**Hand-over after the visit: full-sheet CNC router for home workshops**

The customer makes small workshop machines and sells them through dealers to hobby joiners. Their buyers want to cut furniture parts from whole plywood sheets, but have only a garage floor that must be free again by evening. The product is a CNC router for whole sheets, with a frame of its own that holds the sheet.

**What it must do**
- Take a 1,220 x 2,440 mm sheet, 15 mm thick, cut right through it, and reach to 25 mm from every edge.
- Feed at 2,500 mm/min and hold 100 N of side load at the cutter.
- Cut parts true to 0.5 mm over a metre.
- Give at least 50 mm of height travel, for long bits.

**Where it lives**
- Floor space is 3.5 x 3.0 m, including whatever lies beside the frame.
- One person lifts the machine off the sheet: 8 kg at most. Two people carry the whole, sheet included: 80 kg at most.
- The garage is unheated, damp and dusty.

**What it must fit**
- The trim router that buyers already own: 120 V, 7 A, 900 W peak. Its barrel is 69 mm across and 113 mm long under a 74 mm head. The spindle-lock button, 7 mm above the barrel's lower end, must stay usable.
- Vacuum hoses with a 35 mm cuff or a 32 mm end.
- One 120 V, 15 A outlet, and the 24 V, 180 W supply that the customer stocks.
- One stop must cut everything, and nothing may restart by itself after a power cut.

**Business**
- 2,000 a year. Cost matters a great deal: this is the cheap end of full-sheet machines.
- The customer moulds plastics and assembles by hand. Their presses take nothing over 450 mm across, and they have no welding shop.
- Dealers must be able to change any worn piece with hand tools.

## Design

## What a whole sheet asks for

The cutter must travel 2,390 x 1,170 mm, yet what is lifted off may weigh only 8 kg. That rules out most of the ways to carry a router.

| Option | At the brief's limits | Result |
|---|---|---|
| Gantry over the sheet | Two 2.8 m rails and a 1.5 m beam: 7.1 m x about 3 kg/m = 21 kg | Too heavy, too dear |
| Sled hung from two lines on an upright frame | Only weight pulls it down: 6 kg x 9.81 = 59 N | Short of 100 N |
| Sled on the flat sheet, drawn by four belts | Every direction has a belt; the frame only carries sheet and anchors | Chosen |
| Winches at the frame's corners | Four motors and their wiring stay on the frame | More to pack away |
| Winches on the sled | Adds about 2.8 kg, but it lifts off in one piece | Chosen |
| Belts fixed at the sled's rim | 217 N x 0.192 m = 42 N m of twist | Heading needs control |
| Belts on arms that swivel round the router | Pulls point at the cutter's axis over most of the sheet | Chosen |

## Four winches on 113 mm of barrel

The barrel must hold two clamps and four arms. With 12 mm clamps, (113 - 24) / 4 leaves 22.3 mm an arm. The pitch is 22 mm and each arm is 21.8 mm high. The belt therefore lies in one flat spiral on a spool that runs round the barrel.

Belts to opposite corners take neighbouring levels. Their couple is then 217 N x 0.022 m = 4.8 N m, against 8.7 x 9.81 x 0.187 = 16.0 N m from the machine with four loose weights on its sled, as the sled's sole is flat to 187 mm from the axis.

## Pull and speed

The anchors stand 2,352 x 3,262 mm apart. From 25 mm inside a sheet corner, the nearest is 717 mm away and the farthest 3,355 mm. Each spool holds 4,400 mm of 6 mm GT2 belt with steel cords.

A 24 V gear motor gives 2.5 N m at 60 rpm and bears the 1.5 A for it steadily. Its 14-tooth pinion drives a 16-tooth idler and 86 teeth on the spool's rim:

- Torque: 2.5 x 86/14 x 0.9 = 13.8 N m.
- Pull on the fullest spool: 13.8 / 0.0636 = 217 N.
- Speed on an empty spool: 60 x 14/86 x 2π x 46.7 = 2,870 mm/min.

A current limit of 1.5 A caps the torque at 13.8 N m, which is 295 N on an empty drum. Anchors and belt ends are drawn for that; their strength and the belt's are to be worked out.

## Measuring belt, not motor turns

The coil's radius is 63.6 mm when full and 46.7 mm when empty, so motor turns are a poor measure of length. A 22-tooth roller meets the belt just before it leaves the arm. It takes 44 mm a turn, and a magnet under a 12-bit sensor resolves 44/4,096 = 0.011 mm.

With Z up, the top belt is 155 mm above its belt end and falls by about 16 degrees near a corner. A rounded throat at the arm's mouth carries it without an edge. Drawn right in, the belt end stops against that throat's shield, and the rise in current sets zero.

## Raising the router

Router, arms and controller rise together, so motor leads stay short. Two Tr8 x 2 screws lift them by 62 mm. Each 0.13 N m stepper gives 2π x 0.13 x 0.3 / 0.002 = 122 N. The pair's 240 N faces 4.8 kg (47 N) and the near belt's down-pull of 217 x sin 16° = 60 N. The screws lock themselves.

Two 8 mm rods guide the carriage in four ball bushings. Belt pull and cutting force meet in the barrel, so the rods carry only the sled's drag and the moment that tilts the carriage. One rod's foot floats 0.6 mm to each side for shrinkage and damp.

Each clamp grips the barrel with a wedge drawn down a 20 degree slope by an M4 bolt. A sliding pin in the lower clamp reaches the spindle-lock button.

## Pieces for 2,000 a year

Moulds pay at this volume, most of all where one shape serves often: one arm half, turned over, closes on its twin, so eight come from one tool.

| Pieces | Material | Process |
|---|---|---|
| Rails, members | pine, 38 x 89 on edge | sawn, drilled in jigs |
| Gussets; sheet | plywood, 15 mm | routed; drilled |
| Sled, posts, caps, clamps, wedges, pusher | PA6-GF30 | moulded, posts with slides; bushing seats reamed |
| Arm halves, spools, encoder rollers, anchors, belt ends | PA6-GF30 | moulded; slides for spool and belt end |
| Belt guards, guide pulleys, pinch rollers | acetal | moulded |
| Dust cover | PC | moulded, one slide |
| Tray, controller cover | flame-retardant PC | moulded |
| Pinions, idlers | sintered steel | pressed, sintered, hardened |
| Idler shafts | stainless 303 | turned |
| Sled weights | steel, 10 mm | laser-cut, drilled, zinc-plated |
| Couplings | aluminium 6061-T6 | turned, tapped |
| Circuit boards | FR4 | etched, placed |

Moulded shapes follow the pull: drafted walls, honeycombs instead of thick sections, and gates off sliding faces, except the spool's, whose stub runs free in a track in the arm. The sled has a 3 mm sole under cells at 18 mm pitch.

Motors, steppers, screws, rods, bearings, belts, fan and fasteners are bought.

## Power, leads and dust

Four belt motors at 1.5 A, two steppers at 0.3 A and 0.2 A for the rest make 6.8 A, within the supply's 7.5 A. Router and supply draw 7 + 1.7 = 8.7 A from the mains through one latching stop switch with no-volt release and a 15 A breaker. Its box has a socket for the vacuum.

The board sits on the router's head under a fan. Motor and sensor leads hang in free loops, which allow for swivel and lift. The 24 V lead is tied to the router's cord guard, so a tug doesn't reach its plug. A channel in the sled leads chips to a port, 35 mm outside and 32 mm inside.

## Putting it together and taking it apart

1. Screw up the frame; add gussets, sheet and anchors.
2. Wind the belts, fill the lower arm halves, close them with their motors.
3. Slide upper clamp, four arms and lower clamp onto the barrel; join the clamps at the lead nuts.
4. Lay the four weights on the sled, lower this stack onto its rods, fit posts and caps, align the lock pin, then tighten the wedges.
5. Add tray, board and cover; plug in; pin the belts to the anchors.

Once off the barrel, an arm opens with eight M3 bolts. To pack up, run Z up, unplug from the mains, lift out the sled's weights and pull four pins.

## Check against the brief

- **Reach to 25 mm from the edges:** met by the belts, also beside the six sheet screws. These stand 15 mm in from the long edges, so the bit's axis must keep 15 + 4.5 + 3.2 = 22.7 mm from the edge; at 20 mm in it would be 28 mm. The sled's steadiness there is missed: at a corner two thirds of its sole hangs free, so strips of sheet thickness, at least 187 - 25 = 162 mm wide, must surround the sheet, with a further cross member under each of its ends, where the frame has none, and brackets on it to hold up the end strips, which rest on only 19 mm of it.
- **Cut through 15 mm:** met; the bit stands 18 mm below the sole. It scores the members below.
- **Feed:** met, 2,870 mm/min or more against 2,500.
- **100 N side load:** not shown; the 3 N to spare below rest on a guessed friction, without hose and cords. Both drags are to be measured; a 13-tooth pinion, with the idler moved to suit and a slimmer hub to clear the belt, would add 8% of pull and still feed at 2,660 mm/min. At the middle of the sheet's ends two belts lie 19 degrees off one line and give 2 x 217 x 406/1,244 = 142 N, before friction. A frame 300 mm shorter would give only 2 x 217 x 256/1,204 = 92 N. At the long sides they give 148 N. With a long bit the two belts fall 221 mm between them over 1,075 mm and press the sled down with 217 x 221/1,075 = 45 N. Friction may then take 0.3 x (8.7 x 9.81 + 45) = 39 N, which leaves 142 - 39 = 103 N. Motors of 2 N m would leave 77 N.
- **Tilting under load:** missed near the sheet's edges, to be tested elsewhere. With the top belts 107 mm above mid-cut, 100 N makes 10.7 N m, and with the router 50 mm up for a long bit 15.7 N m. The machine's own 6 kg resist with only 11.0 N m, so four steel weights, 2.7 kg in all, lie on the sled and bring this to 16.0 N m, helped by the belts' down-pull. With the cutter 25 mm from an edge, weight resists tipping over it with only 8.7 x 9.81 x 0.025 = 2.1 N m without the strips.
- **0.5 mm over a metre:** to be tested. Near the ends some arms rest on their stops, by estimate up to 9 degrees short, and at the middle of the long edges up to 1 degree; the controller's kinematics allow for the belt's longer way. Stretch beyond the rollers, which they don't see, is to be worked out and corrected for.
- **Height travel:** met, 62 mm against 50 mm. The screws' thrust ends in the steppers' own bearings, whose life is to be tested. There is no Z switch, so the user levels the screws against the sled and zeroes the bit on the work.
- **Floor space:** met, 3.35 x 2.70 m with supply and cords, of 3.5 x 3.0 m; a vacuum has 3.0 - 2.44 = 0.56 m beside the frame. The frame doesn't fold: to free the floor, two people stand it on its long side against a wall, which takes 2.44 m of height. It could topple there, so two screw eyes and two cam-buckle straps come in the box: the eyes go into the wall's studs at shoulder height, and a strap from each is drawn tight round an end member before anyone lets go. Under an 8 foot ceiling it can't be tipped up; the customer must say whether buyers have more, or the frame must come apart.
- **Mass:** about 6 kg, with the weights lifted out first, and 74 kg for the whole by estimate; to be weighed. With the strips and the further cross members the whole is missed: they and their brackets add about 12 + 9 = 21 kg and make it 95 kg, so slimmer timbers and lighter strips must save 15 kg, to be worked out.
- **Damp and dust:** to be tested. The gears have no seals and the arms' bearings only shields; the wedges can be drawn up again.
- **Router, lock button, hoses and supply:** met: clamps and arms take 112.2 of the barrel's 113 mm, the pin meets the button 7 mm up, the port fits 35 and 32 mm, and 6.8 of 7.5 A are drawn.
- **One outlet:** met with a vacuum of up to 6 A; missed with those that draw more, which need a second one; whether that is allowed is to be asked of the customer.
- **Stop:** met for router, drives and a vacuum of up to 6 A, by the no-volt switch. The 15 A breaker leaves the vacuum's socket 15 - 8.7 = 6.3 A, where one of 10 A would leave 1.3 A, so the socket is marked 6 A at most. Missed for the many workshop vacuums that draw more: they need another outlet, where the stop doesn't reach them until a contactor, held in by the stop's circuit, is added.
- **Press size:** met by the largest piece, 384 of 450 mm; whether its mould fits too, the moulding shop must confirm. Nothing is welded.
- **Hand tools:** met for bolted pieces; pressed bearings are changed with their shaft, roller or clamp.
- **Cost:** not costed; pieces, moulds and assembly must be, against a target price from the customer.

Changes not yet in the model that follows; all hold up its release:

- edge strips
- two more cross members with brackets, slimmer timbers
- screw eyes and straps for the wall, among the bought pieces
- contactor for a larger vacuum
- frame that comes apart, if buyers have only 8 foot ceilings

design.py (build123d, millimetres) builds the pieces and their assembly, and ends with product, the parts list, where each made piece names the folder of its shop programs. Part 1 of 3:

FILE: design.py
import math

from build123d import *


# Frame of 38 x 89 softwood on edge, with plywood gussets above and below each joint
FRAME_W, FRAME_L = 2438, 3348
TIMBER_W, TIMBER_H, PLY = 38, 89, 15
RAIL_X = (FRAME_W - TIMBER_W) / 2
MEMBER_L, MEMBER_PITCH = FRAME_W - 2 * TIMBER_W, (FRAME_L - TIMBER_W) / 4
DECK = TIMBER_H + 2 * PLY
TEE_W, TEE_DEPTH, TEE_TIP, CORNER_REACH, GUSSET_R = 160, 130, 40, 140, 3
TEE_ALONG, TEE_ACROSS, CORNER_NEAR, CORNER_FAR = 50, 88, 48, 118  # screws, from the middle of a joint
END_SCREW_Z = 15  # above and below the timber's middle
PILOT, PILOT_DEPTH, SCREW_CLEAR, SCREW_SINK = 2.7, 24, 4.2, 8  # 4 mm wood screws
END_PILOT, END_PILOT_DEPTH, END_CLEAR, END_SINK = 3.4, 45, 5.2, 10  # 5 mm wood screws
SHEET_W, SHEET_L, SHEET_Y, SHEET_SCREW_X = 1220, 2440, 30, 595
SHEET_SUNK = 0.5  # the heads lie under the face on which the sled slides

# Anchors and belt ends
ANCHOR_IN = CORNER_NEAR / 2
ANCHOR_FOOT = CORNER_NEAR / math.sqrt(2)
ANCHOR_PLATE, ANCHOR_FRONT, ANCHOR_H, HOOD_R, HOOD_H = 4, 5.5, 22, 16, 11
PIN_D, PIN_L, PIN_HOLE = 9.5, 45, 9.8  # 3/8 inch ball-detent pin
EYE_D, EYE_R, EYE_H, EYE_L, EYE_PLAY, EYE_VEE = 10, 9, 10, 36, 0.3, 45
LOOP_X, LOOP_POST_R, LOOP_TAIL, LOOP_FLOOR, TUNNEL_X, TUNNEL_TOP = 13.8, 3.2, 20, 3, 23, 12
BELT_W, BELT_T, BELT_TOOTH, BELT_PITCH, BELT_L = 6, 1.38, 0.75, 2, 4400  # GT2, steel cords

# Mouldings
DRAFT, FINE_DRAFT, SHUT_OFF, WALL = 1, 0.6, 4, 2.4
CORNER_R, ROOT_R, FINE_ROOT_R = 1.5, 1.2, 0.8  # inside corners: along the pull, and round a floor or a foot
M3_CLEAR, HEX_POCKET, BOSS_D, LOCKNUT_H = 3.4, 5.8, 10, 4  # a pocket takes an M3 nut or a button head
M3_FLATS, M4_FLATS, M4_CLEAR, CRUSH, CRUSH_RIB_R = 5.5, 7, 4.5, 0.045, 0.6  # ribs that hold a nut in its pocket
TAPPING_D, TAPPING_PILOT = 2.9, 2.3

# Sled: z from its sole, x through the posts, the dust port toward -y
SLED_R, SLED_FLOOR, COMB_H, RIM_H, RIM_WALL, RIM_R = 192, 3, 10, 13, 3, 5
COMB_PITCH, COMB_RIB, SLED_POCKET_H = 18, 2.2, 7
CUTTER_HOLE_R, THROAT_R, PAN_Y, PAN_R, PAN_BACK = 30, 36, -80, 80, -50
DUST_T, DUST_BOLT_R, DUST_BOLT_ANGLES = 2.4, 86.5, (20, -10, -38)
PORT_D, PORT_BORE, PORT_WALL = 35, 32, 2  # takes a 35 mm hose cuff outside, or a 1 1/4 inch hose end inside
PORT_Z, PORT_BACK, PORT_FRONT, PORT_END = 26, -124, -164, -192  # a cuff of 45 outside clears the sled's rim
SPARE_BOSSES, SPARE_BOSS_D, KEY_HOLE_D = [(144, -68), (95, -68), (83, -125), (123, 43)], 8, 8.5
WEIGHT_T, WEIGHT_X, WEIGHT_Y, WEIGHT_PIN_D, WEIGHT_PIN_L = 10, 95, 24, 3, 16  # clear of dust cover, posts' feet and the lowest arm

# Z axis
Z_TRAVEL = 62
ROD_X, ROD_D, ROD_L, ROD_Z = 104, 8, 190, 4
ROD_FLOAT = 0.6  # one rod's foot, to each side along x, for shrinkage and damp
BUSH_D, BUSH_L, BUSH_Z, BUSH_SEAT, BUSH_DRILL = 15, 24, 2.5, 14.97, 14.5  # LM8UU
SCREW_Y, SCREW_D, SCREW_L, SCREW_LEAD = 98, 8, 85, 2  # Tr8 x 2
STEPPER_W, STEPPER_H, STEPPER_Z, STEPPER_HOLES, STEPPER_SHAFT, STEPPER_SHAFT_L = 42, 20, 4, 31, 5, 14  # NEMA 17
STEPPER_FLANGE, STEPPER_SUNK = 8, 0.6
COUPLING_D, COUPLING_L, COUPLING_Z, COUPLING_SCREW = 16, 20, 28, 5
NUT_D, NUT_L, NUT_FLANGE_D, NUT_FLANGE_H, NUT_CIRCLE = 10.2, 10, 22, 3.5, 16  # Tr8 flange nut

# Arms: x along the belt, z from the lower half's outer face
BARREL_D = 69  # DeWalt DWP611
ARM_PITCH, ARM_H, ARM_PLATE, ARM_R, ARM_BORE, HUB_D = 22, 21.8, 3, 64, 69.4, 85
ARM_MID, ARM_POCKET_H, SPIGOT_D, SPIGOT_H = ARM_H / 2, 7.4, 5.4, 1.2
NOSE, NOTCH_R = [(55, 19), (73, 25.8), (105, 24.5), (130.4, 15.5)], 11.8
SWIVEL = (20.5, 69.7)  # from the posts toward the lead screws
HUB_BOLT_R, HUB_BOLT_ANGLES, MID_BOLT, FRONT_BOLT = 38.6, (50, 130), (102, 19), (125, 11)
MOTOR_X, MOTOR_D, GEARHEAD_L, CAN_L, MOTOR_PILOT, MOTOR_CIRCLE = 89, 36, 29, 50, 16, 28  # 36 mm planetary gearhead
MOTOR_SHAFT, MOTOR_FLAT, MOTOR_SHAFT_L, TERMINAL_Y, MOTOR_VENT_R = 6, 2.5, 16, 14, 9
MODULE, PRESSURE_ANGLE, SPOOL_TEETH, IDLER_TEETH, PINION_TEETH, STEEL_BACKLASH, MOULDED_BACKLASH = 1.5, 25, 86, 16, 14, 0.1, 0.2
SPOOL_Z, SPOOL_TOP, SPOOL_BORE, DRUM_R = 3.3, 18.5, 85.4, 46.7
BELT_Z, GROOVE_W, SLOT_W, SLOT_START, SLOT_ANGLE, COIL_R = 8.3, 6.4, 1.5, 225, 40, 57.5
SLOT_TEETH, SLOT_TOOTH_W, SLOT_TOOTH_H, BELT_CORD = 10, 0.85, 0.6, 0.25  # they mesh with the belt's inner end; its cords lie so far behind its teeth
SPOOL_RIBS, SPOOL_RIB, PULLEY_FLANGE_D, PULLEY_FLANGE_T = 12, 1.6, 17, 0.8
SPOOL_GATE_R, TRACK_W, TRACK_DEPTH = 45.3, 4.2, 0.6  # the stub of the spool's gate runs free in a track in the arm's plate
GEAR_Z, GEAR_W, IDLER_BORE, PULLEY_BORE = 12, 6.5, 8.5, 9.35
PINION_HUB_D, PINION_HUB_L, PINION_FLAT, PINION_PLAY = 10.4, 5.6, 4.6, 0.05
PINION_SCREW_D, PINION_SCREW_L, PINION_SCREW_PITCH, IDLER_PRESS = 2.5, 2.5, 0.45, 0.02
BEARING_ID, BEARING_OD, BEARING_W, BEARING_Z, SHOULDER_D = 8, 12, 3.5, 0.9, 9.2  # MR128
PAD_Z, PAD_R, PRESS, END_FLOAT = BEARING_Z + BEARING_W, 8, 0.04, 0.2
JOURNAL_PRESS, SEAT_PLAY = 0.003, 0.03  # the inner rings turn and are tight (k5); the outer rings slide into their seats
ROLLER_X, ROLLER_Y, ROLLER_TEETH, ROLLER_D, PINCH_D, ROLLER_FACE, ROLLER_TOP = 112.5, 7, 22, 13.5, 13, 7, 19.5
MAGNET_D, MAGNET_H, MAGNET_TOP = 6, 2.5, 19
GUARD_Z, GUARD_BACK, MOUTH_X = 9, 121, 133.4
THROAT_X, THROAT_W, THROAT_FLOOR, THROAT_ROOF, FLOOR_R, FLARE_R = 123.5, 2.4, 5.2, 11.8, 28, 40
BOARD_T = 1.6
ENCODER_OUTLINE = [(98, -17.3), (98, -21.5), (100.5, -24), (118, -24), (130, -16), (130, -1), (108.2, -1), (105.3, -11)]
ENCODER_PLUG = (113.5, -18)

# Clamps: z from the honeycombed outer face
CLAMP_Z, CLAMP_H, CLAMP_R, CLAMP_BORE, CLAMP_PITCH = 13, 12, 48, 69.6, 12.7
CELL_R, CELL_ROOT_R = 0.85, 0.6  # of the honeycomb; larger radii would leave lumps under the ribs
WING_W, WING_END_R, HOUSING_R, HOUSING_H, KEEPER_X, KEEPER_L = 22, 14, 11, 28.5, 93.4, 6.5
TONGUE_W, EAR_R, EAR_PLATE, EAR_SIDE = 23, 15, 4.5, [(11.5, 87), (14.4, 96), (15, 106)]  # the upper clamp's ears
EAR_RING, EAR_RING_D, EAR_RING_BORE, EAR_RING_H, EAR_HOLE_D = (12.3, 107.2), 7.6, 5.4, 7, 2.6
EAR_ARC_R, EAR_ARC_W, EAR_ARC_ANGLE, EAR_WELL_Y, EAR_POCKET = 12.4, 2.2, 32, 85, [(4.8, 80), (9.1, 80), (9.1, 93.5), (4.8, 89.5)]
TOWER_D, TOWER_BOSS_D, NUT_SEAT, NUT_SCREW_L = 14.2, 5.8, 10.35, 19  # at the tower's foot
LEG_Y, LEG_FOOT_Y, LEG_STOP, LEG_RIB, BRACE_Y, BRACE_Z = 67.6, 76.4, 0.9, 3.4, 86.3, 21  # the lower clamp's legs
EAR_Z, EAR_T, NUT_EAR_R = 42, 5, 11.8
WEDGE_ANGLE, WEDGE_W, WEDGE_BOLT_R, WEDGE_SLOPE, WEDGE_BACK, WEDGE_BOSS_R = 50, 24, 43, 20, 49.5, 53
WEDGE_Z, WEDGE_H, WEDGE_STEP, WEDGE_DRAW, WEDGE_NUT_Z, WASHER_T, LAND_W = -1.3, 5.3, 2.2, 2, 8, 0.8, 5
LOCK_ANGLE, LOCK_STROKE, PUSHER_D, PUSHER_HOLE, PUSHER_L, PUSHER_HEAD_D, PUSHER_HEAD_H = 310, 3.4, 6, 6.2, 20, 8.4, 2
STACK_Z = CLAMP_Z + CLAMP_H + ARM_PITCH - ARM_H
CLAMP_TOP = STACK_Z + 4 * ARM_PITCH + CLAMP_H

# Posts and their caps: x from the cutter's axis, z from the sled's honeycomb
POST_H = CLAMP_TOP + Z_TRAVEL - COMB_H
FOOT_X, FOOT_W, FLANGE, FOOT_BOLTS = (106, 186), 44, 4, [(x, y) for x in (112, 181) for y in (-17, 17)]
POST_BASE, POST_TOP, POST_BASE_W, POST_WEB, POST_BAYS, BAY_R, NUT_SLOT_H, SLOT_RIB = (121, 175), (128.5, 159.5), 38, 3, 6, 1.2, 8.4, 2
CAP_W, CAP_T, CAP_X, CAP_BOSS_D, CAP_BOSS_H = 20, 3.5, (92, 166), 14.5, 11
CAP_RIB_W, CAP_RIB_H, ROD_PLAY = 3, 7, 0.4
CAP_BOLTS = [(x, y) for x in (135, 153) for y in (-6, 6)]

# Router and controller: z from the sled's sole with Z right down
BARREL_Z, HEAD_Z, ROUTER_TOP, HEAD_D, CORD_Z, CORD_END = 12, CLAMP_TOP, 176, 74, 157, -125
STATOR_Z, STATOR_L, STATOR_D, ARMATURE_D = 62, 40, 58, 35
NOSE_FLOOR, NOSE_BEARING_Z, TOP_BEARING_Z, BIT_D, BIT_Z, BIT_L = 15, 25, 146, 6.35, -18, 45  # 1/4 inch collet
LOCK_COLLAR_R, LOCK_PIN_D, LOCK_BUTTON_D, LOCK_BUTTON_H, LOCK_SPRING_R = 10, 4, 10, 3, 19.5  # the router's spindle lock
TRAY_FLOOR_Z, TRAY_T, TRAY_SCREW_X, BOARD_Z, BOARD_R = 178.5, 2, 24, 185, 43
COVER_R, COVER_Z, COVER_TOP, COVER_WALL, SHOULDER_W, SHOULDER_H = 45.5, 195.5, 215, 2, 11, 12
VENT_R, VENT_PITCH, VENT_RIB, RECESS_D = 34.5, 6.7, 1.5, 8
COVER_BOLT_R, COVER_BOLT_ANGLES, COVER_SEAT = 38.5, (57, 147, 248), 3
INTAKE_R, INTAKE_W, INTAKES = 37, 7, [(12, 37), (77, 127), (192, 228), (268, 298), (322, 348)]  # from and to angle
USB_ANGLE, USB_NOTCH_W, USB_NOTCH_Z, TIE_Y, TIE_W, LEAD_D = 209, 14, 184.2, -112, 3.6, 4
REST_R, REST_ANGLES = 39.5, (0, 180, 310)  # under the sockets
FAN_W, FAN_H, FAN_HOLES, FAN_Z, FAN_ANGLE, FAN_SEAT = 60, 10, 50, 198, -12, 1.5  # 60 mm fan
BOARD_TOP, SOCKET_R = BOARD_Z + BOARD_T, 41.5
FAN_PLUG, POWER_PIN_R, POWER_PIN_PITCH, POWER_PIN_D = (27, 0), 28.3, 5, 1.9  # XT30
MOTOR_SOCKETS, ENCODER_SOCKETS, STEPPER_SOCKETS, POWER_SOCKET = (228, 36, 324, 131), (190, 11, 349, 170), (76, 296), 271

SLED_AT, HEADING, Z_LIFT = (-250, 262), 276, 20
CORNERS = [(-1, 1), (1, -1), (-1, -1), (1, 1)]  # belts 1 to 4, from the lowest arm up
SUPPLY_AT, SUPPLY_W, SUPPLY_L, SUPPLY_H, COUPLER_AT = (-1320, -580), 66, 155, 36, (-1378, -410)
STOP_AT, PLUG_AT, STOP_H = (-1400, -790), (-1430, -1000), 42

ANCHORS = [(sx * (RAIL_X - ANCHOR_IN), sy * (2 * MEMBER_PITCH - ANCHOR_IN)) for sx, sy in CORNERS]
IDLER_R, IDLER_TO_PINION = MODULE * (SPOOL_TEETH + IDLER_TEETH) / 2, MODULE * (IDLER_TEETH + PINION_TEETH) / 2
IDLER_ANGLE = -math.degrees(math.acos((IDLER_R**2 + MOTOR_X**2 - IDLER_TO_PINION**2) / (2 * IDLER_R * MOTOR_X)))
LOW = (Align.CENTER, Align.CENTER, Align.MIN)
CUT = Mode.SUBTRACT


def polar(radius, angle):
    return radius * math.cos(math.radians(angle)), radius * math.sin(math.radians(angle))


def slope(angle):
    return math.tan(math.radians(angle))


def both_sides(points):
    """The points and their mirror images across the x axis, in one round."""
    return [(x, -y) for x, y in points] + points[::-1]


GROOVE_FLARE, FOOT_CREST = (ARM_R - DRUM_R) * slope(DRAFT), FLANGE + FOOT_BOLTS[1][1] * slope(FINE_DRAFT)
CAP_SOCKET = ROD_Z + ROD_L + ROD_PLAY - COMB_H - POST_H
UPPER_SHOULDER = ARM_H - PAD_Z - END_FLOAT
IDLER_RECESS_D, IDLER_WEB = 2 * PAD_R + 0.6, UPPER_SHOULDER - GEAR_Z - 0.3
GUARD_R = 8 - (-TIE_Y - TIE_W / 2 - 57) * slope(2)  # of the router's cord guard, under the tie
WEDGE_CORES = [tuple(Vector(x, y).rotate(Axis.Z, WEDGE_ANGLE))[:2] for x, y in both_sides([(38.8, 9.3), (47.5, 9.3)])]
TOWER_H, LOCK_Z, LOCK_FACE = CLAMP_TOP - CLAMP_Z - EAR_Z - EAR_T, CLAMP_Z + CLAMP_H / 2, BARREL_D / 2 + 0.1
IDLER_AT = polar(IDLER_R, IDLER_ANGLE)
SLOT_R = (SPOOL_BORE / 2 + DRUM_R) / 2
HUB_BOLTS = [polar(HUB_BOLT_R, angle) for angle in HUB_BOLT_ANGLES]
BOARD_BOLTS = [(x, -y) for x, y in (MID_BOLT, FRONT_BOLT)]
ARM_BOLTS = [*both_sides(HUB_BOLTS), MID_BOLT, FRONT_BOLT]
SPINDLES = [IDLER_AT, (ROLLER_X, -ROLLER_Y), (ROLLER_X, ROLLER_Y)]  # idler, encoder roller, pinch roller
MOTOR_SCREWS = both_sides([(MOTOR_X, MOTOR_CIRCLE / 2)])
DUST_BOLTS = [(side * x, PAN_Y + y) for x, y in (polar(DUST_BOLT_R, a) for a in DUST_BOLT_ANGLES) for side in (-1, 1)]
POST_BOLTS = [(side * x, side * y) for side in (1, -1) for x, y in FOOT_BOLTS]
STEPPER_TIES = [(x * STEPPER_HOLES / 2, y * STEPPER_HOLES / 2) for x in (-1, 1) for y in (-1, 1)]
STEPPER_SCREWS = STEPPER_TIES[::3]  # long ones, in place of two of the motor's own tie screws
NUT_HOLES = [polar(NUT_CIRCLE / 2, 90 * k) for k in range(4)]
NUT_SCREWS = NUT_HOLES[::2]
ROD_SEATS = [(-ROD_X, 0), (ROD_X, 0)]
COVER_BOLTS = [polar(COVER_BOLT_R, angle) for angle in COVER_BOLT_ANGLES]
FAN_BOLTS = [polar(FAN_HOLES / math.sqrt(2), FAN_ANGLE + 45 + 90 * k) for k in range(4)]
TRAY_SCREWS = [(-TRAY_SCREW_X, 0), (TRAY_SCREW_X, 0)]  # in place of the screws of the router's own cap
TEE_OUTLINE = both_sides([(-TIMBER_W / 2, TEE_W / 2), (TEE_DEPTH - TIMBER_W / 2, TEE_TIP / 2)])
CORNER_OUTLINE = [(-TIMBER_W / 2, -TIMBER_W / 2), (CORNER_REACH, -TIMBER_W / 2), (CORNER_REACH, TIMBER_W / 2), (TIMBER_W / 2, CORNER_REACH), (-TIMBER_W / 2, CORNER_REACH)]
TEE_SCREWS = [(0, -TEE_ALONG), (0, TEE_ALONG), (TEE_ACROSS, 0)]
ANCHOR_SCREWS, CORNER_SCREWS = [(CORNER_NEAR, 0), (0, CORNER_NEAR)], [(CORNER_FAR, 0), (0, CORNER_FAR)]
SHEET_SCREWS = [(side * SHEET_SCREW_X, k * MEMBER_PITCH - SHEET_Y) for k in (-1, 0, 1) for side in (-1, 1)]


# ---------------------------------------------------------------- features that recur

def drafted(sketch, z0, z1, angle=DRAFT, root=0):
    """The sketch, lying at z0, drawn up or down to z1 and narrowing by the draft; root rounds its edge at z1."""
    with BuildPart() as prism:
        extrude(sketch, amount=abs(z1 - z0), taper=angle)
        if root:
            fillet(prism.edges().group_by(Axis.Z)[-1], root)
        if z1 < z0:
            mirror(about=Plane.XY, mode=Mode.REPLACE)
    return prism.part.moved(Pos(0, 0, z0))


def peg(d, z0, z1, angle=DRAFT):
    """A round boss or hole, d across at z0, narrowing toward z1."""
    tip = d / 2 - abs(z1 - z0) * slope(angle)
    return turned([(0, z0), (d / 2, z0), (tip, z1), (0, z1)])


def turned(profile):
    """A body of revolution about z, from its (radius, z) corners."""
    with BuildPart() as round_body:
        with BuildSketch(Plane.XZ):
            Polygon(*profile, align=None)
        revolve(axis=Axis.Z)
    return round_body.part


def tube(outer, inner, z0, z1):
    return turned([(inner / 2, z0), (outer / 2, z0), (outer / 2, z1), (inner / 2, z1)])


def hexagon(flats, rotation=0):
    with BuildSketch() as sketch:
        RegularPolygon(flats / 2, 6, major_radius=False, rotation=rotation)
    return sketch.sketch


def oblong(x0, x1, y0, y1, radius=0):
    with BuildSketch() as sketch:
        with Locations(((x0 + x1) / 2, (y0 + y1) / 2)):
            Rectangle(x1 - x0, y1 - y0)
        if radius:
            fillet(sketch.vertices(), radius)
    return sketch.sketch


def block(x0, x1, y0, y1, z0, z1, radius=0):
    return drafted(oblong(x0, x1, y0, y1, radius), z0, z1, 0)


def bolt_pocket(mouth, floor, through, rotation=0):
    """A hexagonal pocket for an M3 nut or head, with the bolt's hole going on from its floor."""
    with BuildPart() as pocket:
        add(drafted(hexagon(HEX_POCKET + 2 * abs(floor - mouth) * slope(FINE_DRAFT), rotation), mouth, floor, FINE_DRAFT))
        add(peg(M3_CLEAR, floor, through, 0))
    return pocket.part


def nut_trap(mouth, floor, through, flats=M3_FLATS, hole=M3_CLEAR, rotation=0):
    """A nut's pocket with three crush ribs, so that the nut stays in it without its bolt."""
    out, r = math.copysign(1, mouth - floor), CRUSH_RIB_R
    with BuildPart() as trap:
        add(drafted(hexagon(flats + HEX_POCKET - M3_FLATS + 2 * abs(floor - mouth) * slope(FINE_DRAFT), rotation), mouth, floor, FINE_DRAFT))
        with PolarLocations(flats / 2 - CRUSH + r, 3, start_angle=rotation + 30):
            add(turned([(0, floor), (r, floor), (r - 0.02, floor + 2 * out), (r / 2, floor + 3.2 * out), (0, floor + 3.2 * out)]), mode=CUT)
        add(peg(hole, floor, through, 0))
    return trap.part


def arc_slot(radius, start, end, width):
    with BuildSketch() as slot:
        SlotArc(Edge.make_three_point_arc(*[polar(radius, angle) for angle in (start, (start + end) / 2, end)]), width)
    return slot.sketch


def countersunk(hole, head, face, through):
    """A hole with a 90 degree countersink at the face."""
    cone = math.copysign((head - hole) / 2, through - face)
    return turned([(0, face), (head / 2, face), (hole / 2, face + cone), (hole / 2, through), (0, through)])


def honeycomb(field, pitch, rib, least):
    """The hexagonal cells that fill a field; splinters narrower than least are left solid."""
    cell, box, row = hexagon(pitch - rib, 30).face(), field.bounding_box(), pitch * math.sqrt(3) / 2
    grid = [cell.moved(Pos((i + j % 2 / 2) * pitch, j * row))
            for j in range(math.floor(box.min.Y / row), math.ceil(box.max.Y / row) + 1)
            for i in range(math.floor(box.min.X / pitch) - 1, math.ceil(box.max.X / pitch) + 1)]
    cells = Compound(grid).cut(Compound(grid).cut(field)).faces()
    return [c for c in cells if 2 * c.area / c.outer_wire().length > least]


def rounded_honeycomb(field, pitch, rib, corner):
    """The same cells, with that radius in their corners."""
    with BuildSketch() as centres:  # of the radii
        offset(field, -corner, kind=Kind.INTERSECTION)
    return [Face(cell.outer_wire().offset_2d(corner)) for cell in honeycomb(centres.sketch, pitch, rib + 2 * corner, least=0.04)]


def pockets(cells, top, floor, root=0):
    """The cells as drafted pockets, open upward or downward at top, with that radius round their floors; the whole ones are copies of one."""
    def pocket(cell):
        prism = Solid.extrude_taper(cell, (0, 0, abs(top - floor)), DRAFT)
        return prism.fillet(root, prism.edges().group_by(Axis.Z)[-1]) if root else prism

    first = max(cells, key=lambda cell: cell.area)
    whole = pocket(first)
    solids = Compound([whole.moved(Pos(c.center() - first.center())) if c.area > first.area - 1e-4 else pocket(c) for c in cells])
    return (solids.mirror(Plane.XY) if floor < top else solids).moved(Pos(0, 0, top))


def gear_outline(teeth, backlash):
    """Involute teeth with fully rounded roots, the first on +x."""
    pitch_r = MODULE * teeth / 2
    base, root, tip = pitch_r * math.cos(math.radians(PRESSURE_ANGLE)), pitch_r - 1.25 * MODULE, pitch_r + MODULE
    involute = lambda r: math.sqrt(max((r / base) ** 2 - 1, 0)) - math.acos(min(base / r, 1))
    half = lambda r: math.degrees((math.pi * MODULE / 2 - backlash) / (2 * pitch_r) + involute(pitch_r) - involute(r))
    start, step, edges = max(base, pitch_r - MODULE), 360 / teeth, []
    for angle in (k * step for k in range(teeth)):
        flank = lambda r, side: polar(r, angle + side * half(r))
        for side in (-1, 1):
            edges.append(Edge.make_three_point_arc(flank(start, side), flank(pitch_r, side), flank(tip, side)))
        edges.append(Edge.make_line(flank(tip, -1), flank(tip, 1)))
        edges.append(Edge.make_three_point_arc(flank(start, 1), polar(root, angle + step / 2), polar(start, angle + step - half(start))))
    with BuildSketch() as outline:
        make_face(edges)
    return outline.sketch


def meshing(phase, teeth, direction, other_teeth):
    """The angle at which a gear in that direction has a gap for this gear's tooth."""
    return direction + 180 - (phase - direction) * teeth / other_teeth + 180 / other_teeth


IDLER_PHASE = meshing(0, SPOOL_TEETH, IDLER_ANGLE, IDLER_TEETH)
PINION_PHASE = meshing(IDLER_PHASE, IDLER_TEETH, math.degrees(math.atan2(-IDLER_AT[1], MOTOR_X - IDLER_AT[0])), PINION_TEETH) % (360 / PINION_TEETH)


# ---------------------------------------------------------------- frame

def rail_pilots():
    """Where the gussets' screws enter a rail, along it."""
    tees = [k * MEMBER_PITCH + side * TEE_ALONG for k in (-1, 0, 1) for side in (-1, 1)]
    return tees + [side * (2 * MEMBER_PITCH - s) for side in (-1, 1) for s in (CORNER_NEAR, CORNER_FAR)]


def rail_end_screws():
    return [(k * MEMBER_PITCH, side * END_SCREW_Z) for k in range(-2, 3) for side in (-1, 1)]


def make_rail():
    with BuildPart() as rail:
        Box(TIMBER_W, FRAME_L, TIMBER_H)
        for face in (-1, 1):
            with Locations(*[(0, y) for y in rail_pilots()]):
                add(peg(PILOT, face * TIMBER_H / 2, face * (TIMBER_H / 2 - PILOT_DEPTH), 0), mode=CUT)
        with Locations(*[Pos(TIMBER_W / 2, y, z) * Rot(0, 90, 0) for y, z in rail_end_screws()]):
            add(countersunk(END_CLEAR, END_SINK, 0, -TIMBER_W), mode=CUT)
    return rail.part


def member_pilots(end):
    """(x, face) of each screw that enters a cross member or an end member from above (1) or below (-1)."""
    gussets = [(side * (RAIL_X - s), face) for s in ((CORNER_NEAR, CORNER_FAR) if end else (TEE_ACROSS,)) for side in (-1, 1) for face in (-1, 1)]
    return gussets if end else gussets + [(side * SHEET_SCREW_X, 1) for side in (-1, 1)]


def member(end):
    with BuildPart() as timber:
        Box(MEMBER_L, TIMBER_W, TIMBER_H)
        for x, face in member_pilots(end):
            with Locations((x, 0)):
                add(peg(PILOT, face * TIMBER_H / 2, face * (TIMBER_H / 2 - PILOT_DEPTH), 0), mode=CUT)
        with Locations(*[Pos(side * MEMBER_L / 2, 0, z) * Rot(0, side * 90, 0) for side in (-1, 1) for z in (-END_SCREW_Z, END_SCREW_Z)]):
            add(peg(END_PILOT, 0, -END_PILOT_DEPTH, 0), mode=CUT)
    return timber.part


def make_cross_member():
    return member(end=False)


def make_end_member():
    return member(end=True)


def gusset(corners, screws, pins=()):
    with BuildPart() as plate:
        with BuildSketch() as outline:
            Polygon(*corners, align=None)
            fillet(outline.vertices(), GUSSET_R)
        extrude(amount=PLY)
        with Locations(*screws):
            add(countersunk(SCREW_CLEAR, SCREW_SINK, PLY, 0), mode=CUT)
        for pin in pins:
            with Locations(pin):
                Cylinder(PIN_HOLE / 2, PLY, align=LOW, mode=CUT)
    return plate.part


def make_tee_gusset():
    return gusset(TEE_OUTLINE, TEE_SCREWS)


def make_corner_gusset():
    return gusset(CORNER_OUTLINE, ANCHOR_SCREWS + CORNER_SCREWS, [(ANCHOR_IN, ANCHOR_IN)])


def make_sheet():
    with BuildPart() as sheet:
        Box(SHEET_W, SHEET_L, PLY, align=LOW)
        with Locations(*SHEET_SCREWS):
            add(countersunk(SCREW_CLEAR, SCREW_SINK + 2 * SHEET_SUNK, PLY, 0), mode=CUT)
    return sheet.part


def anchor_mouth():
    """Its sides lean, because the mould's core shuts on the cavity there."""
    return drafted(oblong(ANCHOR_FRONT - HOOD_H * slope(SHUT_OFF - DRAFT), 2 * HOOD_R, -HOOD_R - 4, HOOD_R + 4), 0, HOOD_H, SHUT_OFF)


def anchor_vee(seat):
    with BuildSketch() as vee:
        Circle(seat)
        touch = Vector(*polar(seat, 90 + EYE_VEE))
        Polygon(*both_sides([tuple(touch + Vector(*polar(reach, EYE_VEE)))[:2] for reach in (0, 3 * HOOD_R)]), align=None)
    return vee.sketch


def make_anchor():
    """A hood over the belt's eye, open toward +x. Pushed home in its vee, the eye lies under the pin, which drops through it into the gusset."""
    hood_d, seat = 2 * (HOOD_R + 3.5), EYE_R + EYE_PLAY
    with BuildSketch() as room:
        Circle(HOOD_R)
        add(anchor_vee(seat), mode=Mode.INTERSECT)
    with BuildSketch() as relief:  # cored out behind the vee
        Circle(HOOD_R)
        add(anchor_vee(seat + WALL), mode=CUT)
        fillet(relief.vertices().group_by(Axis.X)[-1], 1)
    with BuildPart() as anchor:
        with BuildSketch() as feet:
            Polygon(*both_sides([(-23, 12), (-8, ANCHOR_FOOT + 9), (ANCHOR_FRONT + 2, ANCHOR_FOOT + 9), (ANCHOR_FRONT + 2, 26), (ANCHOR_FRONT - 2, 21)]), align=None)
            fillet(feet.vertices().filter_by(lambda v: v.X < 0 or abs(v.Y) > ANCHOR_FOOT), 6)
        add(drafted(feet.sketch, 0, ANCHOR_PLATE))
        add(peg(hood_d, 0, HOOD_H + 3.5))
        add(peg(PIN_HOLE + 7, HOOD_H, ANCHOR_H))
        for hollow in (room, relief):
            add(drafted(hollow.sketch, 0, HOOD_H), mode=CUT)
        add(anchor_mouth(), mode=CUT)
        add(peg(PIN_HOLE + 0.3, ANCHOR_H, HOOD_H, FINE_DRAFT), mode=CUT)
        with Locations((0, -ANCHOR_FOOT), (0, ANCHOR_FOOT)):
            add(countersunk(SCREW_CLEAR, SCREW_SINK, ANCHOR_PLATE, 0), mode=CUT)
    return anchor.part


def loop_post():
    """A drop, long in the way of the pull."""
    with BuildSketch() as post:
        with Locations((LOOP_X, 0)):
            Circle(LOOP_POST_R)
        x, y = polar(LOOP_POST_R, 65)
        Polygon(*both_sides([(LOOP_X + x, y), (LOOP_TAIL, 0.6)]), align=None)
    return post.sketch


def belt_fold(play, end):
    """The folded belt seen from above: a loop, then two runs with their teeth locked together."""
    loop, run = LOOP_POST_R + BELT_T + play, BELT_T - BELT_TOOTH / 2 + play
    with BuildSketch() as fold:
        with Locations((LOOP_X, 0)):
            Circle(loop)
        x, y = polar(loop, 65)
        Polygon(*both_sides([(LOOP_X + x, y), (TUNNEL_X - 0.3, run), (end, run)]), align=None)
    return fold.sketch


def belt_tunnel():
    """Shut all round, so that the two runs can neither part nor be lifted out; its mouth flares for the belt's climb to the arm."""
    half, flare = BELT_T - BELT_TOOTH / 2, EYE_L - 2
    draft = (flare - TUNNEL_X + 1) * slope(FINE_DRAFT)
    with BuildPart() as tunnel:
        for x, side, up in ((TUNNEL_X - 1, 0, 0), (flare, draft, draft), (EYE_L + 0.5, draft + 0.3, draft + 0.9)):
            with BuildSketch(Plane.YZ.offset(x)):
                add(oblong(-half - side, half + side, LOOP_FLOOR - side, LOOP_FLOOR + BELT_W + 0.1 + up))
        loft(ruled=True)
    return tunnel.part


def make_belt_end():
    """The belt goes in through the tunnel, round the post and out again, teeth in teeth."""
    with BuildPart() as end:
        with BuildSketch() as outline:
            Circle(EYE_R)
            Polygon(*both_sides([(2, EYE_R - 0.7), (LOOP_X + 1, 7.4), (TUNNEL_X - 0.5, 4.6), (EYE_L, 4.6)]), align=None)
            fillet(outline.vertices().group_by(Axis.X)[-1], 1.5)
        add(drafted(outline.sketch, 0, TUNNEL_TOP))
        add(drafted(oblong(-2 * EYE_R, TUNNEL_X + 0.1, -2 * EYE_R, 2 * EYE_R), TUNNEL_TOP, EYE_H), mode=CUT)
        add(peg(EYE_D + 0.2, EYE_H, 0, FINE_DRAFT), mode=CUT)
        add(drafted(belt_fold(0.1, TUNNEL_X), EYE_H, LOOP_FLOOR, FINE_DRAFT), mode=CUT)
        add(belt_tunnel(), mode=CUT)
        add(drafted(loop_post(), LOOP_FLOOR, EYE_H, FINE_DRAFT))
        with Locations(*both_sides([(7.6, 4.6)])):  # cored out
            add(peg(2.6, EYE_H, LOOP_FLOOR), mode=CUT)
    return end.part


# ---------------------------------------------------------------- sled

def dust_pan(margin):
    """The channel that leads the chips from the cutter, round the stepper, to the port."""
    with BuildSketch() as pan:
        with Locations((0, PAN_Y)):
            Circle(PAN_R + margin)
        with Locations((0, PAN_BACK + margin)):
            Rectangle(3 * PAN_R, PAN_R, align=(Align.CENTER, Align.MIN), mode=CUT)
        Circle(THROAT_R + margin)
        add(oblong(-CUTTER_HOLE_R - margin, CUTTER_HOLE_R + margin, PAN_Y, 0))
        fillet(pan.vertices().filter_by(lambda v: abs(v.X) > 2 * CUTTER_HOLE_R), 8 + margin)
    return pan.sketch


def stepper_seat(y, margin):
    half = STEPPER_W / 2 + 0.3 + margin
    return oblong(-half, half, y - half, y + half, 2 + margin)


def rod_socket(play):
    """A socket with a lead-in, round or drawn out along x by play to each side."""
    with BuildPart() as socket:
        for z, width in ((ROD_Z, ROD_D + 0.04), (CLAMP_Z - 1, ROD_D + 0.04), (CLAMP_Z, ROD_D + 1.2)):
            with BuildSketch(Plane.XY.offset(z)):
                SlotCenterToCenter(2 * play, width) if play else Circle(width / 2)
        loft(ruled=True)
    return socket.part


def make_sled():
    inner = SLED_R - RIM_WALL
    lean = (RIM_H - RIM_R) * slope(2)
    bolts, key_hole = POST_BOLTS + DUST_BOLTS, polar(WEDGE_BOLT_R, WEDGE_ANGLE)
    spares = [(side * x, y) for x, y in SPARE_BOSSES for side in (-1, 1)]
    with BuildSketch() as field:  # what the honeycomb may take
        Circle(inner - 0.3)
        add([dust_pan(WALL), stepper_seat(SCREW_Y, WALL)], mode=CUT)
        with Locations(*bolts):
            Circle(BOSS_D / 2, mode=CUT)
        with Locations(*spares):
            Circle(SPARE_BOSS_D / 2, mode=CUT)
        with Locations(key_hole):
            Circle(KEY_HOLE_D / 2 + WALL, mode=CUT)
        with Locations(*ROD_SEATS):
            Circle(WING_END_R - 1.2, mode=CUT)
    with BuildPart() as sled:
        with BuildSketch(Plane.XZ) as section:
            Polygon((CUTTER_HOLE_R, 0), (SLED_R - 2 * lean, 0), (SLED_R, RIM_H), (inner + 0.1, RIM_H), (inner, COMB_H), (CUTTER_HOLE_R, COMB_H), align=None)
            fillet(section.vertices().group_by(Axis.Y)[0].sort_by(Axis.X)[-1], RIM_R)
        revolve(axis=Axis.Z)
        with BuildPart(mode=CUT) as pan:
            add(drafted(dust_pan(0), COMB_H, SLED_FLOOR))
            add(drafted(stepper_seat(-SCREW_Y, WALL), SLED_FLOOR, COMB_H), mode=CUT)
            fillet(pan.edges().group_by(Axis.Z)[0], ROOT_R)
        for y in (-SCREW_Y, SCREW_Y):  # NEMA 17 pockets, screwed from the sole
            add(drafted(stepper_seat(y, 0), COMB_H, STEPPER_Z), mode=CUT)
            with Locations(*[(u, y + v) for u, v in STEPPER_SCREWS]):
                add(turned([(0, 0), (3.45, 0), (3.45, STEPPER_SUNK), (M3_CLEAR / 2, STEPPER_SUNK + 1.75), (M3_CLEAR / 2, STEPPER_Z), (0, STEPPER_Z)]), mode=CUT)
        for at, play in zip(ROD_SEATS, (ROD_FLOAT, 0)):  # rod socket, and the ring on which Z comes down
            with Locations(at):
                add(peg(2 * WING_END_R - 3, COMB_H, CLAMP_Z))
                add(turned([(7, CLAMP_Z), (10, CLAMP_Z), (9.8, SLED_FLOOR), (7.2, SLED_FLOOR)]), mode=CUT)
                add(rod_socket(play), mode=CUT)
        with Locations(*bolts):
            add(nut_trap(0, SLED_POCKET_H, COMB_H), mode=CUT)
        with Locations(*spares):
            add(peg(M3_CLEAR, COMB_H, SLED_FLOOR), mode=CUT)
        with Locations(key_hole):  # takes the head of the lower wedge's bolt and lets a key reach it
            add(peg(KEY_HOLE_D, COMB_H, 0), mode=CUT)
        add(pockets(honeycomb(field.sketch, COMB_PITCH, COMB_RIB, least=0.8), COMB_H + 0.5, SLED_FLOOR), mode=CUT)
    return sled.part


def make_sled_weight():
    """Four lie loose on the honeycomb inside the rim, two of them turned over. A pin in one of the two holes enters a spare boss."""
    with BuildPart() as weight:
        with BuildSketch() as outline:
            Circle(SLED_R - RIM_WALL - 1)
            add(oblong(WEIGHT_X, SLED_R, WEIGHT_Y, SLED_R), mode=Mode.INTERSECT)
            fillet(outline.vertices(), 3)
            with Locations(*[(x, abs(y)) for x, y in SPARE_BOSSES[::3]]):
                Circle((WEIGHT_PIN_D - 0.01) / 2, mode=CUT)
        extrude(amount=WEIGHT_T)
    return weight.part


def port_hood(inset):
    """The tunnel that rises from the dust cover to the port, or with an inset the room in it."""
    half, rise = PORT_D / 2 + 1.5 - inset, PORT_Z + PORT_D / 2 + 1.5
    with BuildPart() as hood:
        with BuildSketch(Plane.XZ):
            with BuildLine():
                eaves = PORT_Z + 0.3
                walls = Polyline((-half, eaves), (-half - eaves * slope(2), 0), (half + eaves * slope(2), 0), (half, eaves))
                TangentArc(walls @ 1, walls @ 0, tangent=walls % 1)
            make_face()
        extrude(amount=-PORT_FRONT)
        with BuildSketch(Plane.YZ):
            front, back = PORT_FRONT + inset, PORT_BACK - 1.1 * inset
            Polygon((front, 0), (back, 0), (back - rise * slope(25), rise), (front + rise * slope(DRAFT) * bool(inset), rise), align=None)
        extrude(amount=PORT_D, both=True, mode=Mode.INTERSECT)
        if inset:
            ends = hood.faces().sort_by(Axis.Y)
            fillet([edge for end in (ends[0], ends[-1]) for edge in end.edges() if edge.center().Z > 1], FINE_ROOT_R)
    return hood.part


def make_dust_cover():
    with BuildPart() as cover:
        with BuildSketch() as outline:
            add(dust_pan(WALL))
            add(oblong(-PORT_D / 2 - 4, PORT_D / 2 + 4, PORT_FRONT, PAN_Y))
            with Locations(*DUST_BOLTS):
                Circle(BOSS_D / 2 + 2)
            fillet(outline.vertices().filter_by(lambda v: abs(v.X) > PORT_D and abs(math.hypot(v.X, v.Y - PAN_Y) - PAN_R - WALL) < 0.01 and
                                                min(math.dist((v.X, v.Y), at) for at in DUST_BOLTS) < BOSS_D / 2 + 2.01), ROOT_R)  # the tabs' necks
            add(oblong(-PAN_R, PAN_R, -18, PAN_R), mode=CUT)
            Circle(BARREL_D / 2 + 1, mode=CUT)
            add(stepper_seat(-SCREW_Y, 0.3), mode=CUT)
            with Locations(*DUST_BOLTS):
                Circle(M3_CLEAR / 2, mode=CUT)
        extrude(amount=DUST_T)
        add(port_hood(0))
        deck = cover.faces().filter_by(Plane.XY).sort_by(Axis.Z)[-1]
        fillet([edge for edge in deck.edges() if abs(edge.center().X) < PORT_D / 2 + 3 and PORT_FRONT + 1 < edge.center().Y < PORT_BACK], ROOT_R)
        with Locations(Pos(0, 0, PORT_Z) * Rot(-90, 0, 0)):
            add(peg(PORT_D + 0.4, PORT_FRONT, PORT_END, FINE_DRAFT))
            fillet(cover.edges().filter_by(GeomType.CIRCLE).filter_by(lambda edge: edge.is_closed and abs(edge.center().Y - PORT_FRONT) < 0.01), FINE_ROOT_R)
            add(peg(PORT_BORE, PORT_END, PORT_FRONT + 2 * PORT_WALL, FINE_DRAFT), mode=CUT)
        add(port_hood(PORT_WALL), mode=CUT)
    return cover.part


def post_edge(side, z):
    """x of the column's inner (0) or outer (1) edge at that height."""
    return POST_BASE[side] + (POST_TOP[side] - POST_BASE[side]) * z / POST_H


def post_pockets():
    """Truss bays and nut slots, the same on both sides of the web; the sketch's y is the post's height."""
    head = POST_H - FLANGE - NUT_SLOT_H
    levels = [FLANGE - 1 + (head - SLOT_RIB + WALL / 2 - FLANGE + 1) * k / POST_BAYS for k in range(POST_BAYS)]
    levels.append(head + WALL / 2)  # the top strut ends under a nut slot, so that no lump forms at the edge
    node = lambda side, z: (post_edge(side, z) + (1.8 if side == 0 else -1.8), z)
    zigzag = [node(1, levels[0]), *(node(k % 2, z) for k, z in enumerate(levels)), node(1, levels[-1])]
    with BuildSketch() as pockets:
        for corners in zip(zigzag, zigzag[1:], zigzag[2:]):
            with BuildSketch(mode=Mode.PRIVATE) as bay:
                Polygon(*corners, align=None)
                offset(amount=-WALL / 2, kind=Kind.INTERSECTION)
                if corners[-1] == zigzag[-1]:
                    add(oblong(*POST_BASE, head - SLOT_RIB, POST_H), mode=CUT)
                fillet(bay.vertices(), BAY_R)
            add(bay.sketch)
        slots = sorted({x for x, _ in CAP_BOLTS})
        for x in slots:
            with BuildSketch() as slot:  # square under the head, where the nut bears
                add(oblong(x - HEX_POCKET / 2 - 0.15, x + HEX_POCKET / 2 + 0.15, head, POST_H - FLANGE + 0.15))
                fillet(slot.vertices().group_by(Axis.Y)[0], BAY_R)
        add(oblong(slots[0] + HEX_POCKET / 2 + WALL, slots[1] - HEX_POCKET / 2 - WALL, head, POST_H - FLANGE, BAY_R))
    return pockets.sketch


def make_post():
    """A trussed column on a foot, moulded from both sides of its web."""
    half = FOOT_W / 2
    with BuildPart() as column:
        with BuildSketch() as outline:
            Polygon((POST_BASE[0], 0), (POST_BASE[1], 0), (POST_TOP[1], POST_H + 1), (POST_TOP[0], POST_H + 1), align=None)
        add(drafted(outline.sketch, -1, half, FINE_DRAFT), rotation=(90, 0, 0))
        with BuildSketch(Plane.YZ):
            Polygon((-POST_BASE_W / 2, 2), (1, 2), (1, POST_H), (-CAP_W / 2, POST_H), align=None)
        extrude(amount=SLED_R, mode=Mode.INTERSECT)
        add(drafted(post_pockets(), POST_BASE_W / 2, POST_WEB / 2, FINE_DRAFT, FINE_ROOT_R), rotation=(90, 0, 0), mode=CUT)
    with BuildPart() as post:
        with BuildSketch(Plane.YZ):
            Polygon((-half, 0), (2, 0), (2, FOOT_CREST + 2 * slope(FINE_DRAFT)), (-half, FOOT_CREST - half * slope(FINE_DRAFT)), align=None)
        extrude(amount=SLED_R)
        add(drafted(oblong(*FOOT_X, -half, half, 4), 2 * FLANGE, 0), mode=Mode.INTERSECT)
        with Locations((ROD_X, 0)):
            add(peg(2 * WING_END_R + 2, 0, 2 * FLANGE), mode=CUT)
        add(column.part)
        split(bisect_by=Plane.XZ)
        roots = post.edges().filter_by(lambda edge: edge.length > half / 2 and abs(edge.center().Z - FLANGE) < 0.1)
        fillet([roots.sort_by_distance((x, -half / 2, FLANGE))[0] for x in POST_BASE], CORNER_R)
        mirror(about=Plane.XZ)
        add(drafted(oblong(POST_BASE[0] + WALL, POST_BASE[1] - WALL, WALL - POST_BASE_W / 2, POST_BASE_W / 2 - WALL, 2), 0, 2, root=ROOT_R), mode=CUT)
        with Locations(*FOOT_BOLTS):
            add(peg(M3_CLEAR, 0, FLANGE + 1, 0), mode=CUT)
        with Locations(*CAP_BOLTS):
            add(peg(M3_CLEAR, POST_H, POST_H - FLANGE - 1, 0), mode=CUT)
    return post.part


def make_post_cap():
    with BuildPart() as cap:
        with BuildSketch() as outline:
            add(oblong(*CAP_X, -CAP_W / 2, CAP_W / 2))
            fillet(outline.vertices().group_by(Axis.X)[0], 8)
            fillet(outline.vertices().group_by(Axis.X)[-1], 4)
        add(drafted(outline.sketch, 0, CAP_T))
        add(drafted(oblong(CAP_X[0] + 1.5, CAP_X[1] - 2, -CAP_RIB_W / 2, CAP_RIB_W / 2), CAP_T, CAP_T + CAP_RIB_H))
        with Locations((ROD_X, 0)):
            add(peg(CAP_BOSS_D, CAP_T, CAP_BOSS_H))
            add(peg(CAP_BOSS_D - 4, CAP_BOSS_H, CAP_BOSS_H - 1.8, 5), mode=CUT)
            add(peg(3.6, CAP_BOSS_H - 1.8, CAP_BOSS_H - 2.4, 60), mode=CUT)
            add(turned([(0, 0), (ROD_D / 2 + 0.6, 0), (ROD_D / 2 + 0.02, 1), (ROD_D / 2 + 0.02, CAP_SOCKET), (0, CAP_SOCKET)]), mode=CUT)
        with Locations(*CAP_BOLTS):
            add(peg(M3_CLEAR, 0, CAP_T, 0), mode=CUT)
    return cap.part


def make_coupling():
    """Joins the stepper's 5 mm shaft to the 8 mm screw; both bores are reamed, and take an M4 set screw."""
    r, small, large, mid = COUPLING_D / 2, STEPPER_SHAFT / 2, SCREW_D / 2, COUPLING_L / 2
    with BuildPart() as coupling:
        add(turned([(small + 0.4, 0), (r - 0.5, 0), (r, 0.5), (r, COUPLING_L - 0.5), (r - 0.5, COUPLING_L), (large + 0.4, COUPLING_L),
                    (large, COUPLING_L - 0.4), (large, mid), (small, mid), (small, 0.4)]))
        with Locations(*[Pos(0, 0, z) * Rot(0, 90, 0) for z in (COUPLING_SCREW, COUPLING_L - COUPLING_SCREW)]):
            Cylinder(2, r, align=LOW, mode=CUT)
    return coupling.part


# ---------------------------------------------------------------- clamps

def clamp_outline(tongue, inset=0):
    with BuildSketch() as outline:
        Circle(CLAMP_R)
        Rectangle(2 * ROD_X, WING_W)
        with Locations(*ROD_SEATS):
            Circle(WING_END_R)
        Rectangle(TONGUE_W, 2 * tongue)
        fillet(outline.vertices().filter_by(lambda v: abs(v.X) > CLAMP_R - 3 and abs(abs(v.Y) - WING_W / 2) < 0.01), 16)
        fillet(outline.vertices().filter_by(lambda v: abs(v.Y) < CLAMP_R and abs(abs(v.X) - TONGUE_W / 2) < 0.01), 8)
        if inset:
            offset(amount=-inset)
    return outline.sketch


def wedge_room(z0, z1, play=0):
    """The wedge (along +x from the barrel), or with play the slot that it is drawn into."""
    with BuildPart() as room:
        for z in (z0, z1):
            half = WEDGE_W / 2 + play - z * slope(DRAFT)
            with BuildSketch(Plane.XY.offset(z)):
                add(oblong(BARREL_D / 2 - 4, WEDGE_BACK - z * slope(WEDGE_SLOPE), -half, half))
        loft(ruled=True)
    return room.part


def clamp_plate(tongue, parting, solid):
    """What both clamps share: ring, wings with bushing seats, wedge slot, and tongues that reach so far. The honeycomb keeps out of solid."""
    at_wedge, far = Rot(0, 0, WEDGE_ANGLE), CLAMP_H - parting
    with BuildSketch() as field:
        add(clamp_outline(tongue, WALL))
        Circle(BARREL_D / 2 + WALL, mode=CUT)
        with Locations(*ROD_SEATS):
            Circle(WING_END_R + 2, mode=CUT)
        add(oblong(0, WEDGE_BOSS_R, -WEDGE_W / 2 - 3, WEDGE_W / 2 + 3), rotation=WEDGE_ANGLE, mode=CUT)
        add(solid, mode=CUT)
    with BuildPart() as plate:
        add(drafted(clamp_outline(tongue), parting, far))
        with Locations(at_wedge):
            add(drafted(oblong(0, WEDGE_BOSS_R, -WEDGE_W / 2 - 3.5, WEDGE_W / 2 + 3.5, 3), parting, far))
        add(peg(CLAMP_BORE + 0.25, 0, CLAMP_H, FINE_DRAFT), mode=CUT)
        with Locations(Rot(0, 0, WEDGE_ANGLE + 120), Rot(0, 0, WEDGE_ANGLE - 120)):  # the wedge presses the barrel onto two straight lands
            add(block(BARREL_D / 2, CLAMP_BORE / 2 + 1, -LAND_W / 2, LAND_W / 2, 0, CLAMP_H))
        with Locations(*ROD_SEATS):  # LM8UU seats, reamed; the bushings are pressed in from the outer face against a lip
            seat, floor = BUSH_SEAT / 2, BUSH_Z + BUSH_L
            add(peg(2 * HOUSING_R, CLAMP_H, HOUSING_H))
            add(turned([(0, 0), (seat + 0.5, 0), (seat, BUSH_Z), (seat, floor), (BUSH_DRILL / 2, floor), (6, floor + 0.75), (6, HOUSING_H), (0, HOUSING_H)]), mode=CUT)
            add(peg(2 * HOUSING_R - 1, 0, 1, 30), mode=CUT)
        with Locations((-KEEPER_X, 0), (KEEPER_X, 0)):
            add(peg(8.6, 0, BUSH_Z), mode=CUT)
            add(peg(TAPPING_PILOT, BUSH_Z, BUSH_Z + KEEPER_L + 1, 0), mode=CUT)
        with Locations(*both_sides([(-KEEPER_X - 0.4, 6), (KEEPER_X + 0.4, 6)])):  # cored out
            add(peg(4.4, 0, CLAMP_H - WALL), mode=CUT)
        with Locations(*[Rot(0, 0, turn) * Pos(ROD_X, 0) * Pos(*polar(HOUSING_R, 35 * k)) for turn in (0, 180) for k in range(-3, 4)]):
            add(peg(2.8, 0, CLAMP_H - 4), mode=CUT)
        with Locations(at_wedge):
            add(wedge_room(0, WEDGE_Z + WEDGE_H + WEDGE_DRAW, 0.3), mode=CUT)
            with Locations((WEDGE_BOLT_R, 0)):
                add(nut_trap(CLAMP_H, WEDGE_NUT_Z, 0, M4_FLATS, M4_CLEAR, 30), mode=CUT)
        with Locations(*WEDGE_CORES):
            add(peg(5.5, CLAMP_H, WEDGE_NUT_Z), mode=CUT)
        add(pockets(rounded_honeycomb(field.sketch, CLAMP_PITCH, 2, CELL_R), -0.5, CLAMP_H - WALL, CELL_ROOT_R), mode=CUT)
    return plate.part


def leg_underside():
    """(y, z) from the tongue's end, out past the stepper and up to the nut's ear."""
    return [(LEG_FOOT_Y, CLAMP_H), (BRACE_Y - 1, BRACE_Z), (BRACE_Y, EAR_Z)]

def clamp_moulding():
    """The lower clamp. Each leg is a channel that stands aside from the one arm that swings toward it, and carries a lead nut under its ear."""
    top, back, button = EAR_Z + EAR_T, -TONGUE_W / 2, Rot(0, 0, LOCK_ANGLE)
    with BuildSketch() as solid:
        with PolarLocations(0, 2):
            add([oblong(LEG_STOP - LEG_RIB - 0.8, LEG_STOP, 0, LEG_FOOT_Y), oblong(back, LEG_STOP, LEG_Y, LEG_FOOT_Y)])
        add(oblong(0, CLAMP_R, -PUSHER_HEAD_D / 2 - WALL, PUSHER_HEAD_D / 2 + WALL), rotation=LOCK_ANGLE)
    with BuildPart() as leg:
        with BuildSketch(Plane.YZ):
            Polygon((LEG_Y, CLAMP_H), *leg_underside(), (SCREW_Y, EAR_Z), (SCREW_Y, top), (LEG_Y + 0.6, top), align=None)
        extrude(amount=TONGUE_W, both=True)
        add(drafted(oblong(back, LEG_STOP, 0, 2 * SCREW_Y), CLAMP_H, top, FINE_DRAFT), mode=Mode.INTERSECT)
        with Locations((0, SCREW_Y)):
            add(peg(2 * NUT_EAR_R, EAR_Z, top))
            add(peg(NUT_SEAT, top, EAR_Z, FINE_DRAFT), mode=CUT)
            with Locations(*NUT_SCREWS):
                add(peg(M3_CLEAR, top, EAR_Z, 0), mode=CUT)
    with BuildPart() as clamp:
        add(clamp_plate(LEG_FOOT_Y, CLAMP_H, solid.sketch))
        with PolarLocations(0, 2):
            add(leg.part)
            add(drafted(oblong(back + LEG_RIB, LEG_STOP - LEG_RIB, LEG_Y + LEG_RIB, SCREW_Y, CORNER_R), 0, EAR_Z, FINE_DRAFT), mode=CUT)
        with Locations(button):  # room for the pusher's head, and a pocket between the two walls that guide it
            half, seat = PUSHER_HEAD_D / 2 + 0.4, LOCK_FACE + PUSHER_HEAD_H + 0.2
            add(drafted(oblong(BARREL_D / 2 - 2, seat, -half, half), 0, CLAMP_H / 2 + half), mode=CUT)
            add(drafted(oblong(seat + WALL, CLAMP_R - WALL - 0.4, -half, half, 1), 0, CLAMP_H - WALL), mode=CUT)
    return clamp.part


def make_clamp():
    with BuildPart() as clamp:
        add(clamp_moulding())
        with Locations(Rot(0, 0, LOCK_ANGLE) * Pos(0, 0, CLAMP_H / 2) * Rot(0, 90, 0)):
            Cylinder(PUSHER_HOLE / 2, CLAMP_R + 1, align=LOW, mode=CUT)
    return clamp.part


def make_upper_clamp():
    """Its towers reach down round the lead screws to the lower clamp's ears. They space the clamps, share the Z load and stop the upper three arms."""
    ring_x, ring_y = EAR_RING
    rings, depth = [(-ring_x, ring_y), (ring_x, ring_y)], CLAMP_H - WALL
    with BuildSketch() as solid:
        with PolarLocations(0, 2):
            add(oblong(-TONGUE_W, TONGUE_W, EAR_POCKET[0][1] - WALL, SCREW_Y))
    with BuildSketch() as outline:
        with Locations((0, SCREW_Y)):
            Circle(EAR_R)
        add(oblong(-2 * EAR_R, 2 * EAR_R, 0, SCREW_Y + 4), mode=CUT)
        Polygon(*EAR_SIDE, *[(-x, y) for x, y in EAR_SIDE[::-1]], align=None)
    with BuildSketch() as tower:  # a tube with a screw boss at each side, as it stands on the ear
        spread = (TOWER_H - 1) * slope(FINE_DRAFT)
        Circle(TOWER_D / 2 + spread)
        with Locations(*NUT_SCREWS):
            Circle(TOWER_BOSS_D / 2 + spread)
        fillet(tower.vertices().filter_by(lambda v: abs(v.Y) > 1), FINE_ROOT_R)
    with BuildPart() as ear:
        add(drafted(outline.sketch, 0, EAR_PLATE))
        with Locations(*rings):
            add(peg(EAR_RING_D, 0, EAR_RING_H))
        with Locations((0, SCREW_Y)):
            add(drafted(tower.sketch, 1, TOWER_H, FINE_DRAFT))
    with BuildPart() as hollows:
        with Locations(*rings):
            add(peg(EAR_RING_BORE, 0, EAR_RING_H))
        with Locations((0, EAR_WELL_Y)):
            add(peg(EAR_RING_BORE, 0, depth))
        with BuildSketch(mode=Mode.PRIVATE) as bays:
            Polygon(*EAR_POCKET, align=None)
            fillet(bays.vertices(), ROOT_R)
            mirror(about=Plane.YZ)
        add(drafted(bays.sketch, 0, depth, root=FINE_ROOT_R))
        with Locations((0, SCREW_Y)):
            add(drafted(arc_slot(EAR_ARC_R, 90 - EAR_ARC_ANGLE, 90 + EAR_ARC_ANGLE, EAR_ARC_W), 0, EAR_PLATE - 1.5))
            add(peg(NUT_SEAT, TOWER_H, 0, FINE_DRAFT))  # the lead nut's body pilots the tower on the ear
            add(peg(NUT_SEAT + 0.8, TOWER_H, TOWER_H - 0.5, 45))
            for at, deep in zip(NUT_HOLES, (EAR_RING_H, EAR_PLATE - 1.5, EAR_RING_H, EAR_RING_H)):
                with Locations(at):
                    add(peg(EAR_HOLE_D, 0, deep, FINE_DRAFT))
            with Locations(*NUT_SCREWS):
                add(peg(TAPPING_PILOT, TOWER_H, TOWER_H - NUT_SCREW_L + NUT_FLANGE_H + EAR_T - 1.5, 0))
    with BuildPart() as clamp:
        add(clamp_plate(SCREW_Y, 0, solid.sketch))
        with PolarLocations(0, 2):
            add(ear.part)
            add(hollows.part, mode=CUT)
    return clamp.part


def make_wedge():
    """Its M4 bolt draws it down the slot's slope, with 0.73 of take-up left. 380 N in the bolt put 470 on the barrel, 9 MPa under the washer and 14 under the nut."""
    top = WEDGE_Z + WEDGE_H
    with BuildPart() as wedge:
        add(wedge_room(WEDGE_Z, top))
        add(peg(BARREL_D - PRESS, WEDGE_Z, top, 0), mode=CUT)
        add(peg(HEAD_D + 1, WEDGE_Z, WEDGE_Z + WEDGE_STEP, 3), mode=CUT)  # clears the router's head
        with BuildSketch(Plane.XY.offset(WEDGE_Z)):
            with Locations((WEDGE_BOLT_R, 0)):
                SlotCenterToCenter(1.2, M4_CLEAR)
        extrude(amount=WEDGE_H, mode=CUT)
        with Locations(*both_sides([(WEDGE_BOLT_R - 1, 7.5)])):
            add(drafted(oblong(-3.4, 3.4, -2, 2, 1), top, WEDGE_Z + WALL), mode=CUT)
    return wedge.part
